We sell baskets, shelves and cups that hang on a wall bar in showers and bathrooms, and we need the bar itself.
Buyers fit it themselves, so please design a wall-mounted storage rail bar to these needs.

1. Volume: 50,000 a year.
2. Length: at least 600 mm of straight hanging edge, and no more than 800 mm overall.
3. Face no higher than 40 mm. Nothing stands more than 15 mm off the wall.
4. Our accessories hang by a wedge-shaped nose that goes between either long edge and the wall. The nose has its flat side to the wall. It is 8 mm thick at the mouth and runs out to nothing 3 mm further in.
5. It uses our existing drilling template: three 6 mm holes in one line, 312.5 mm apart. Holes may be 1 mm too high or low, and each spacing 1 mm out. The bar must still mount level.
6. Some tiles can't be drilled, so the same bar must also allow gluing.
7. It carries 5 kg of accessories anywhere along its length, with the weight up to 60 mm from the wall, mounted level or upright. Nothing may yield at one and a half times that load.
8. A 100 N hand pull away from the wall, on the face or an edge, must not bring it off. Nor may lifting an accessory away.
9. Matt black, with a plain face and closed ends. No fixings or seams can be seen from the front.
10. Wet every day, between 10 and 50 °C. Water must be able to drain from behind it.
11. It can be taken down and refitted undamaged with ordinary hand tools.
12. No more than 0.45 kg with its screws.

## Design

**What the load does to a thin bar**

Five kilograms is 49 N. At 60 mm from the wall it gives 49 × 60 = 2,940 N mm, which tips the top edge of the bar outward and presses the bottom edge to the wall. With 15 mm of depth and 40 mm of height, the levers that resist this are short. The tipping, more than the weight, decides how the bar is held.

The other cases are a 100 N pull outward, an upward tug on an accessory, and 49 N along the bar when it hangs upright.

**A plain face needs two pieces**

Screws through the face would show, so a hidden carrier goes on the wall and a cover goes over it. I weigh two other layouts:

- *An aluminium extrusion on wall clips.* It would be light and stiff, but its sawn ends need two caps, with a seam at each. A moulded cover has closed ends in one piece.
- *Three short brackets under the cover.* They save steel, but holes 1 mm off would put the brackets out of line with each other. The cover has only about 0.4 mm of play in height. One carrier keeps all of its catches in line, whatever the drilling.

The cover is 700 × 33 mm, with about 693 mm of straight edge between its corner radii. Behind a 3.5 mm rim it narrows by 4 mm a side over 9 mm. It stands 0.5 mm off the wall, so the groove is 9.5 mm wide at its mouth and 4 mm deep. The accessories' 8 × 3 mm nose fits.

**Holding the cover without a snap**

A clip-on cover that resists a 100 N pull needs more than 100 N to take off, and strains the plastic each time. I choose a cover that hooks on and slides, so that nothing has to flex.

The carrier has six tabs on its upper flange and eight on its lower one, all turned up. The fitter holds the cover 13 mm to the left, passes its upper lip over the upper tabs, swings the lower edge in and pushes it to the right. The upper tabs then engage by 2.1 mm in pockets in the cover, and the lower tabs stand in front of moulded hooks, which they overlap by 2.5 mm. A ramp of 0.6 mm leads into each tight end. The carrier is 654 mm long in a room of 688 mm. That leaves 17 mm at each end, enough for the slide and 2 mm of poor aim.

The cover hangs on the tips of the upper tabs. If it is lifted, its lower wall meets the lower flange after 0.43 mm, and the upper tabs still engage by about 1.7 mm.

**The lock**

One M3 × 8 set screw goes in from below, behind the rim. Tightened to 0.4 N m it pushes with about 0.4 / (0.2 × 0.003) = 670 N. ABS would creep under that, so the thrust stays in steel. The screw threads into the carrier's lower flange and seats on a tongue, 24 mm wide, folded back over the thread. The cover has only a 3.6 mm clearance hole, in which 3 mm of the screw's tail stands as a cross pin.

The tongue's fold sees about 670 × 3.25 / 9 = 240 MPa in bending. Annealed 304 would yield at about 230 MPa, the carrier's quarter-hard sheet at about 500 MPa. The torque still needs a test.

The tongue's left edge also stops the slide. An upright rail is best mounted so that the weight pushes the cover toward this stop. The other way up, the pin carries it at 49 / (3 × 3) = 5 MPa on the ABS.

The lock sits 16 mm left of the middle. There the head of the middle wall screw clears the tongue by 0.5 mm even when its 2.0 mm of levelling is used up.

**The carrier and the wall**

The carrier is a channel, 22 mm high with 7 mm flanges, in 1.5 mm quarter-hard stainless 304. It weighs about 31 × 654 × 1.5 mm³ × 7.9 g/cm³ = 240 g. Sheet of 2 mm would add 80 g and use up the whole mass allowance.

Three pads are embossed 0.5 mm toward the wall, each with a 9 × 5.4 mm slot. The screw heads bear on the pad floors, directly against the tile. Two slots stand upright and give ±2.0 mm for levelling, the limit being the 12 mm pad floor under an 8 mm head. The third lies lengthwise and gives ±2.4 mm. The spacing of the first two holes may be 1.2 mm out. For gluing, the pads set a bond 0.5 mm thick behind the web.

Seven heels on the cover's lower lip stand 0.1 mm off the wall. A tipping load presses them home 12 mm below the screws, where the pads reach only 6 mm. The heels and the upper tabs, 24 mm apart, then each take 2,940 / 24 = 123 N. The tabs are pulled 18 mm above the pads' lower edges. If one screw took it all, its added pull would be 123 × 18 / 6 = 370 N, not 490 N.

At the top, the cover pulls the tabs forward with these 123 N. It bears in the tab's bend, 1.7 mm from the middle of the flange's thickness. One 8 mm tab then sees 123 × 1.7 / 3 = 70 MPa. With the accessory at the very end of the bar, leverage raises this to about 100 MPa.

**Warm plastic on cool steel**

ABS grows by about 73 millionths per kelvin more than steel. Over 40 K, at the upper tab farthest from the lock, that is 0.000073 × 40 × 314 = 0.9 mm. The lock is the only fixed point, and each pocket has 1.5 mm of room beside its tab.

**Making 50,000 a year**

*Cover.* Injection-moulded ABS with a fine matt texture. The mould parts at the rim's back edge, where the line is hidden from the front. The face is 2.5 mm thick and the ribs 1.5 mm. The textured rim has 2 degrees of draft.

The pockets and hooks are undercuts. Lifters could form them in a more complex mould. I keep a straight pull with one side pin for the lock hole, and one T-slot cutter, 9 × 1.6 mm, then cuts all the undercuts and trims the gate. The price is a milling step, and long walls that are solid wedges, about 5 mm thick behind the rim.

*Carrier.* A progressive die suits this volume. It asks for one sheet thickness and inside bends of 1.5 mm. The M3 thread is drilled and tapped afterwards, and the piece is passivated.

*Bought.* The set screw, three 4.2 × 38 mm pan-head screws and three 6 × 30 mm nylon plugs. The heads end 0.2 mm short of the cover's hooks.

**Order of assembly**

1. Drill, and push in the plugs.
2. Hold the carrier up with its tabs upward, drive the screws, level it and tighten. A notch in the upper flange marks its centre.
3. Hook on the cover, swing it in and slide it home.
4. Drive the set screw with a 1.5 mm key.

**Check against the brief**

The model doesn't yet have the drain holes that point 10 calls for, nor the thicker hook legs and the releasable bond that points 8 and 11 may call for.

1. *Volume:* met by the die and the mould.
2. *Length:* met, 700 mm with about 693 mm of straight edge.
3. *Face and depth:* met, 33 mm high and 13.0 mm off the wall.
4. *Accessory nose:* met, groove 9.5 mm wide and 4 mm deep.
5. *Drilling errors:* met. The worst case needs 1.4 mm of the 2.0 mm in height, and 1.0 mm of the 1.2 mm in spacing.
6. *Gluing:* provided for; bond strength to be tested.
7. *Load:* met by estimate for the steel, not yet shown for the cover and the plugs. At one and a half times the load, I estimate 270 to 360 MPa at the edges of the screw slots and the root of the centre notch. Annealed 304 would yield there in small spots, and would be about at its yield point even at the rated load. The quarter-hard sheet yields at about 500 MPa, which is 500 / 360 = 1.4 times the highest estimate. I expect the carrier to hold, but this needs a test. The ABS around the pockets, also under a lasting load at 50 °C, and the plugs' hold in the wall have to be worked out before release. The harder sheet springs back more, and before release the tongue's tight fold has to be tried for cracks. The cover may also tilt by up to about 4 degrees between tabs and at the ends.
8. *Pull and lift:* the lift stop holds by its geometry. The 100 N pull is to be tested. At the lower edge, leverage about the upper tabs turns it into 100 × 29.5 / 21 = 140 N on the hooks. If one hook takes it all, its three legs see about 28 MPa, but the peak at their root may pass the yield strength of ABS. If the test shows damage there, the legs must be made thicker.
9. *Looks:* met for the matt black, the plain face and the closed ends; no fixing or seam shows from the front. Sink marks over the thick walls, and bow in so long a moulding, are to be checked on first samples.
10. *Water and heat:* met for growth. Water drains past the lower lip, but the cutter's grooves can each hold a drop. That stays open: they need drain holes, which aren't in the model yet.
11. *Taking down:* met for the screwed bar, with a hex key and a screwdriver. Missed for the glued one: its cover comes off, but its carrier stays on the wall. Will the buyer accept that? If not, release for gluing must wait until we have found and tested a bond that holds in the wet yet lets the carrier go unbent, perhaps at some cost in strength.
12. *Mass:* met, 0.37 kg.

design.py (build123d, millimetres) builds the pieces and their assembly, and ends with product, the parts list, where each made piece names the folder of its shop programs. Its other words: bodies: what moves as one, the first standing still; order: each copy with the way it comes from, and how far; stands: false if it is held, hung or bolted down; mounted: what a wall, door or bench holds; carries: the load of its use; yearly: how many are made in a year; spec: the ratings, loads, sizes and flows of such a product; turn: leaves its place by turning; lead: screwed in along its way.

FILE: design.py
"""Wall-mounted bathroom storage rail: a moulded cover that hooks over a stamped carrier and slides home on it.

Cover and carrier share one frame: x along the rail, y up, z out of the wall from the cover's back.
"""

from math import degrees

from build123d import *


# Cover, outside
LENGTH, HEIGHT, DEPTH = 700, 33, 12.5
RIM, CORNER_R, EDGE_R = 3.5, 3.5, 0.8
RIM_Z = DEPTH - RIM
INSET = 4  # the taper behind the rim, a side: the groove for the accessories' hooks
SCOOP_H, SCOOP_R = 20.5, 3
DRAFT, TEXTURE_DRAFT = 0.6, 2  # the outside has a fine matte texture

# Carrier
SHEET, BEND_R = 1.5, 1.5
OUTER_R = BEND_R + SHEET
CARRIER_L, CARRIER_H, FLANGE = 654, 22, 7
UPPER_Y, LOWER_Y = CARRIER_H / 2, SHEET - CARRIER_H / 2  # the flanges' top faces
TRIM_R = 0.75  # corners of the punched outline
UPPER_X = (-297.5, -187.5, -62.5, 62.5, 187.5, 297.5)  # tabs of the upper flange
LOWER_X = (-321, -229, -137, -50, 50, 137, 229, 321)  # tabs of the lower flange
TAB_W, UPPER_RISE, LOWER_RISE = 8, 3, 4
TAB_FRONT = FLANGE + OUTER_R
NOTCH_R, NOTCH_Z = 2, 8.2  # centre mark for the fitter
FIXING_PITCH = 312.5
FIXINGS = ((-FIXING_PITCH, 90), (0, 90), (FIXING_PITCH, 0))  # place and slot angle
PAD_L, PAD_W, PAD_R, PAD_H = 18, 12, 4, 0.5
SLOT_L, SLOT_W = 9, 5.4
TONGUE_W, TONGUE_LEG = 24, 2.3  # folded back over the lower flange as the set screw's seat
SEAT_Y = LOWER_Y + 2 * BEND_R
LOCK_X, LOCK_Z = -16, 6  # the set screw's thread in the lower flange: its tongue stands clear of the middle wall screw's head

# Cover, inside
WALL = 2.5
FLOOR_Z = DEPTH - WALL
ROOM_L, ROOM_H, ROOM_R, FLOOR_R = 688, 23, 2.3, 0.8
TRAVEL, AIM = 13, 2  # the cover is hung this far to the left, give or take, and pushed home
GROWTH = 1.5  # room beside a tab for the warm cover
PLAY, REST_DRAFT = 0.2, 3  # of the ribs before and over the flanges
RIB, RIB_X = 1.5, (-265, -100, 100, 265)
HOOK_L, HOOK_LEG, HOOK_Z = 12, 8.8, 4.7  # they clear the wall screws' heads
LEDGE = 0.9  # above the upper flange: here a pocket's edge wedges into the tab's bend and takes out the play
CUTTER_D, POCKET_D = 9, 1.6  # the T-slot cutter that makes the pockets
POCKET_Y = UPPER_Y + UPPER_RISE - CUTTER_D / 2  # the cover hangs on the upper tabs' tips
HOOK_Y = LOWER_Y + BEND_R
UNDERCUT_Y = (HOOK_Y - ROOM_H / 2) / 2  # the cutter's neck runs between hook and wall
RELIEF_Y = UPPER_Y + LEDGE - CUTTER_D / 2
POCKET_FROM, POCKET_TO = -TAB_W / 2 - GROWTH, TAB_W / 2 + TRAVEL + AIM
UNDERCUT_TO = (HOOK_L + CUTTER_D) / 2 + 1
RAMP_X, RAMP_L, RAMP_H = 7.5, 3, 0.6  # lead-in from a pocket's wide end to its tight one
GATE_X, GATE_W, GATE_Y = 25, 8, -15.2  # the gate is cut back to this flat behind the rim
HEELS, HEEL_PITCH, HEEL_L, HEEL_H = 7, 104, 20, 0.4
LOCK_HOLE = 3.6  # ISO 273 coarse: the set screw's tail stands in it as a cross pin

# Bought parts
LOCK_D, LOCK_L, LOCK_KEY, LOCK_CHAMFER = 3, 8, 1.5, 0.35  # ISO 4026 M3 x 8
SCREW_D, SCREW_L, HEAD_D, HEAD_H = 4.2, 38, 8, 3.5  # pan-head screw, inside the wall
POINT_R, POINT_L = 0.4, 3
CROSS_L, CROSS_W, DRIVE_DEPTH = 4, 1, 2
PLUG_D, PLUG_L, PLUG_BORE = 6, 30, 3.2  # inside the wall, for a 6 mm masonry drill
GROOVES, GROOVE_PITCH, GROOVE_W, GROOVE_DEPTH = 8, 2.5, 1, 0.3
LOCK_Y = SEAT_Y - LOCK_L  # the tightened set screw ends here, sunk in the taper

ON_BASE = (Align.CENTER, Align.MIN)


def moulded_cover():
    """The cover as it leaves the mould."""
    floor = Plane.XY.offset(FLOOR_Z)
    stop_x = (LOCK_X - (TONGUE_W + RIB) / 2, LOCK_X + (TONGUE_W + RIB) / 2 + TRAVEL + AIM)
    with BuildPart() as cover:
        # Face and rim
        with BuildSketch(Plane.XY.offset(RIM_Z)) as outline:
            RectangleRounded(LENGTH, HEIGHT, CORNER_R)
        extrude(amount=RIM, taper=TEXTURE_DRAFT)
        fillet(cover.edges().group_by(Axis.Z)[-1], EDGE_R)

        # Taper toward the wall
        with BuildSketch() as back:
            RectangleRounded(LENGTH - 2 * INSET, HEIGHT - 2 * INSET, CORNER_R)
        loft([back.face(), outline.sketch.face()])

        # A scoop in each end
        with BuildSketch(Plane.XY.offset(RIM_Z)) as scoop:
            end, mouth = LENGTH / 2, HEIGHT / 2 - CORNER_R
            Polygon((end - INSET, -SCOOP_H / 2), (end, -mouth), (end, mouth), (end - INSET, SCOOP_H / 2), align=None)
            fillet(scoop.vertices().group_by(Axis.X)[0], SCOOP_R)
            mirror(about=Plane.YZ)
        extrude(amount=-RIM_Z, taper=-TEXTURE_DRAFT, mode=Mode.SUBTRACT)

        # Room for the carrier: straight, as the mould has no lifters to follow the taper
        with BuildSketch():
            RectangleRounded(ROOM_L, ROOM_H, ROOM_R)
        extrude(amount=FLOOR_Z, taper=DRAFT, mode=Mode.SUBTRACT)
        fillet(cover.edges(Select.LAST).group_by(Axis.Z)[-1], FLOOR_R)

        # Cross ribs; two of them end the tongue's travel
        with BuildSketch(floor):
            with Locations([(x, 0) for x in RIB_X + stop_x]):
                Rectangle(RIB, ROOM_H + WALL)
        extrude(amount=FLANGE + PLAY - FLOOR_Z, taper=DRAFT)

        # Rests over the upper flange at the lock, which run out into the wall; the lower wall keeps the cover from lifting
        with BuildSketch(floor):
            with Locations([(x, (CARRIER_H + RIB) / 2) for x in stop_x]):
                Rectangle(2 * RIB, RIB)
        extrude(amount=-FLOOR_Z, taper=REST_DRAFT)

        # Hooks for the lower tabs: each a bar on three legs
        with BuildSketch(floor):
            with Locations([(x, HOOK_Y + RIB / 2) for x in LOWER_X]):
                SlotOverall(HOOK_L, RIB)
                with GridLocations((HOOK_L - RIB) / 2, 0, 3, 1):
                    Rectangle(RIB, HOOK_LEG, align=ON_BASE)
        extrude(amount=HOOK_Z - FLOOR_Z, taper=DRAFT)

        # Heels on the lower edge: a tipping load bears on the wall here, at twice the pads' leverage
        with BuildSketch():
            with Locations((0, -ROOM_H / 2)), GridLocations(HEEL_PITCH, 0, HEELS, 1):
                Rectangle(HEEL_L, (HEIGHT - ROOM_H) / 2 - INSET, align=(Align.CENTER, Align.MAX))
        extrude(amount=-HEEL_H)

        # Hole for the set screw
        with BuildSketch(Plane.XZ.offset(-LOWER_Y)):
            with Locations((LOCK_X, LOCK_Z)):
                Circle(LOCK_HOLE / 2)
        extrude(amount=HEIGHT / 2, mode=Mode.SUBTRACT)
    return cover.part


def make_cover():
    # The pockets are cut after moulding: without lifters, the mould could form them only through windows in the rim
    blank = moulded_cover()
    ledge = Plane.XY.offset(TAB_FRONT - POCKET_D)
    ramp = Vector(RAMP_L, 0, -RAMP_H)
    with BuildPart() as cover:
        add(blank)

        # Pockets in the upper wall and slots under the hooks, each with a wide end and a ramp
        for row, y, end in ((UPPER_X, POCKET_Y, POCKET_TO), (LOWER_X, UNDERCUT_Y, UNDERCUT_TO)):
            for start, depth in ((POCKET_FROM, POCKET_D), (RAMP_X + RAMP_L, -RAMP_H)):
                with BuildSketch(ledge):
                    with Locations([(x + (start + end) / 2, y) for x in row]):
                        SlotCenterToCenter(end - start, CUTTER_D)
                extrude(amount=depth, mode=Mode.SUBTRACT)
            with BuildSketch(ledge):
                with Locations([(x + RAMP_X, y) for x in row]):
                    Circle(CUTTER_D / 2)
            extrude(amount=ramp.length, dir=ramp.normalized(), mode=Mode.SUBTRACT)

        # Relief for the upper tabs' bends
        with BuildSketch(ledge.offset(-RAMP_H)):
            with Locations([(x + (POCKET_FROM + POCKET_TO) / 2, RELIEF_Y) for x in UPPER_X]):
                SlotCenterToCenter(POCKET_TO - POCKET_FROM, CUTTER_D)
        extrude(amount=POCKET_D, mode=Mode.SUBTRACT)

        # Flat where the gate was
        with BuildSketch(Plane.XY.offset(RIM_Z)):
            with Locations((GATE_X, GATE_Y - CUTTER_D / 2)):
                SlotCenterToCenter(GATE_W, CUTTER_D)
        extrude(amount=-RIM_Z, mode=Mode.SUBTRACT)
    return cover.part


def make_carrier():
    with BuildPart() as carrier:
        # Channel
        with BuildSketch(Plane.YZ):
            RectangleRounded(CARRIER_H, CARRIER_H, OUTER_R, align=ON_BASE)
            offset(amount=-SHEET, mode=Mode.SUBTRACT)
            Rectangle(CARRIER_H, FLANGE, align=ON_BASE, mode=Mode.INTERSECT)
        extrude(amount=CARRIER_L / 2, both=True)
        fillet(carrier.edges().filter_by(Axis.Y).group_by(Axis.Z)[-1], TRIM_R)

        # Tabs, turned up from both flanges
        for y, rise, row in ((UPPER_Y, UPPER_RISE, UPPER_X), (LOWER_Y, LOWER_RISE, LOWER_X)):
            with BuildSketch(*[Plane.YZ.offset(x) for x in row]):
                with Locations((y + BEND_R, FLANGE)):
                    Circle(OUTER_R)
                    Circle(BEND_R, mode=Mode.SUBTRACT)
                    Rectangle(OUTER_R, OUTER_R, align=(Align.MAX, Align.MIN), mode=Mode.INTERSECT)
                with Locations((y + BEND_R, TAB_FRONT)):
                    Rectangle(rise - BEND_R, SHEET, align=(Align.MIN, Align.MAX))
            extrude(amount=TAB_W / 2, both=True)
            fillet(carrier.edges(Select.LAST).filter_by(Axis.Z).group_by(Axis.Y)[-1], TRIM_R)

        # Tongue, folded back
        with BuildSketch(Plane.YZ.offset(LOCK_X)):
            with Locations((LOWER_Y + BEND_R, FLANGE)):
                Circle(OUTER_R)
                Circle(BEND_R, mode=Mode.SUBTRACT)
                Rectangle(2 * OUTER_R, OUTER_R, align=ON_BASE, mode=Mode.INTERSECT)
            with Locations((SEAT_Y, FLANGE)):
                Rectangle(SHEET, TONGUE_LEG, align=(Align.MIN, Align.MAX))
        extrude(amount=TONGUE_W / 2, both=True)
        fillet(carrier.edges(Select.LAST).filter_by(Axis.Y).group_by(Axis.Z)[0], TRIM_R)

        # Thread M3 x 0.5 in the lower flange: the set screw's thrust on the tongue stays in the steel
        with BuildSketch(Plane.XZ.offset(-LOWER_Y - BEND_R)):
            with Locations((LOCK_X, LOCK_Z)):
                Circle(LOCK_D / 2)
        extrude(amount=CARRIER_H / 2, mode=Mode.SUBTRACT)

        # Centre notch
        with BuildSketch(Plane.XZ):
            with Locations((0, NOTCH_Z)):
                Circle(NOTCH_R)
        extrude(amount=-UPPER_Y, mode=Mode.SUBTRACT)

        # Pads, embossed toward the wall
        for z, mode in ((0, Mode.ADD), (SHEET, Mode.SUBTRACT)):
            with BuildSketch(Plane.XY.offset(z)):
                with Locations([(x, 0) for x, _ in FIXINGS]):
                    RectangleRounded(PAD_L + 2 * PAD_H, PAD_W + 2 * PAD_H, PAD_R + PAD_H)
            extrude(amount=-PAD_H, taper=45, mode=mode)

        # Screw slots
        with BuildSketch():
            for x, angle in FIXINGS:
                with Locations((x, 0)):
                    SlotOverall(SLOT_L, SLOT_W, rotation=angle)
        extrude(amount=SHEET, both=True, mode=Mode.SUBTRACT)
    return carrier.part


def make_set_screw():
    with BuildPart() as screw:
        Cylinder(LOCK_D / 2, LOCK_L, align=(Align.CENTER, Align.CENTER, Align.MAX))
        chamfer(screw.edges().group_by(Axis.Z)[0], LOCK_CHAMFER)
        with BuildSketch():
            RegularPolygon(LOCK_KEY / 2, 6, major_radius=False)
        extrude(amount=-DRIVE_DEPTH, mode=Mode.SUBTRACT)
    return screw.part


def make_wall_screw():
    with BuildPart() as screw:
        with BuildSketch(Plane.XZ) as half:
            Polygon((0, -SCREW_L), (POINT_R, -SCREW_L), (SCREW_D / 2, POINT_L - SCREW_L), (SCREW_D / 2, 0),
                    (HEAD_D / 2, 0), (HEAD_D / 2, HEAD_H), (0, HEAD_H), align=None)
            fillet(half.vertices().sort_by_distance((HEAD_D / 2, HEAD_H))[0], HEAD_H / 2)
        revolve(axis=Axis.Z)
        # Cross recess
        with BuildSketch(Plane.XY.offset(HEAD_H)):
            Rectangle(CROSS_L, CROSS_W)
            Rectangle(CROSS_W, CROSS_L)
        extrude(amount=-DRIVE_DEPTH, mode=Mode.SUBTRACT)
    return screw.part


def make_wall_plug():
    with BuildPart() as plug:
        with BuildSketch(Plane.XZ):
            with Locations((PLUG_BORE / 2, 0)):
                Rectangle((PLUG_D - PLUG_BORE) / 2, PLUG_L, align=(Align.MIN, Align.MAX))
            # Grooves between the gripping ribs
            with Locations([(PLUG_D / 2, (n + 1) * GROOVE_PITCH - PLUG_L) for n in range(GROOVES)]):
                Rectangle(2 * GROOVE_DEPTH, GROOVE_W, mode=Mode.SUBTRACT)
        revolve(axis=Axis.Z)
    return plug.part


# The wall is the plane x = 0, and the rail runs along y.
ON_WALL = Location(Plane((PAD_H, 0, HEIGHT / 2), x_dir=(0, 1, 0), z_dir=(1, 0, 0)))

if __name__ == "__main__":
    wall_screw, wall_plug = make_wall_screw(), make_wall_plug()
    lock_place = Location((LOCK_X, LOCK_Y, LOCK_Z), (90, 0, 0))
    assembly = Compound(children=[
        ON_WALL * make_cover(),  # Cover-1
        ON_WALL * make_carrier(),  # Carrier-1
        ON_WALL * lock_place * make_set_screw(),  # Set screw-1
        *[ON_WALL * Location((x, 0, SHEET - PAD_H)) * wall_screw for x, _ in FIXINGS],  # Wall screw
        *[ON_WALL * Location((x, 0, -PAD_H)) * wall_plug for x, _ in FIXINGS],  # Wall plug
    ])

PLUGS = [f"Wall plug-{n + 1}" for n in range(len(FIXINGS))]
SCREWS = [f"Wall screw-{n + 1}" for n in range(len(FIXINGS))]
SWING, SWING_Y = 24, 13.5  # the cover swings in about its upper lip
SWING_AT = [PAD_H + OUTER_R, 0, HEIGHT / 2 + SWING_Y]
FAR, NUDGE = 1e6, 0.1
RATED, REACH, HAND = 49, 60, 100  # N; mm from the wall to an accessory's load; N
MID_SPAN = FIXING_PITCH / 2

product = {
    "name": "Wall-mounted bathroom storage rail, 700 mm",
    "yearly": 50000,
    "pieces": {
        "Cover": {"folder": "cover", "material": "ABS", "finish": "#242424 plastic"},
        "Carrier": {"folder": "carrier", "material": "stainless steel 304", "finish": "stainless steel"},  # quarter-hard sheet: annealed would yield at the screw slots
        "Set screw": {"bought": f"ISO4026 M{LOCK_D}x{LOCK_L}", "material": "stainless steel 304", "finish": "stainless steel"},
        "Wall screw": {"bought": f"TAPPING {SCREW_D}x{SCREW_L}", "material": "stainless steel 304", "finish": "stainless steel"},
        "Wall plug": {"bought": f"nylon wall plug {PLUG_D} x {PLUG_L}", "material": "PA6", "finish": "light grey plastic", "grams": 0.6},
    },
    "bodies": {"rail": ["Carrier-1", "Cover-1", "Set screw-1", *SCREWS, *PLUGS]},
    "order": [
        {"put": PLUGS, "from": [1, 0, 0], "travel": PLUG_L},
        {"put": ["Carrier-1"], "from": [1, 0, 0], "travel": 20},
        {"put": SCREWS, "from": [1, 0, 0], "travel": SCREW_L + 10},
        {"put": ["Cover-1"], "turn": {"at": [0, 0, -FAR], "axis": [1, 0, 0], "angle": degrees(TRAVEL / FAR)},
         "at": SWING_AT, "lead": NUDGE * 360 / SWING, "path": [[0, -NUDGE, 0], [20, 0, 20]]},
        {"put": ["Set screw-1"], "from": [0, 0, -1], "travel": 12},  # waxed against galling; through the cover into the flange, and tight on the tongue
    ],
    "stands": False,
    "mounted": ["Carrier-1", *SCREWS],  # the wall holds the plugs, and the screws draw the three pads against it
    "carries": [{"on": ["Cover-1"], "newtons": RATED}],
    "spec": {
        "size": [None, LENGTH, HEIGHT],
        "grams": 370,
        "mates": [["Carrier-1", f"holes {FIXING_PITCH}"]],
        "loads": [
            {"on": "Cover-1", "newtons": RATED, "way": [0, 0, -1], "at": [REACH, MID_SPAN, HEIGHT / 2]},
            {"on": "Cover-1", "newtons": RATED, "way": [0, -1, 0], "at": [REACH, MID_SPAN, HEIGHT / 2]},  # mounted upright
            {"on": "Cover-1", "newtons": HAND, "way": [1, 0, 0], "at": [PAD_H + DEPTH, MID_SPAN, HEIGHT / 2]},
            {"on": "Cover-1", "newtons": HAND, "way": [1, 0, 0], "at": [PAD_H + DEPTH, FIXING_PITCH, INSET]},
        ],
    },
}
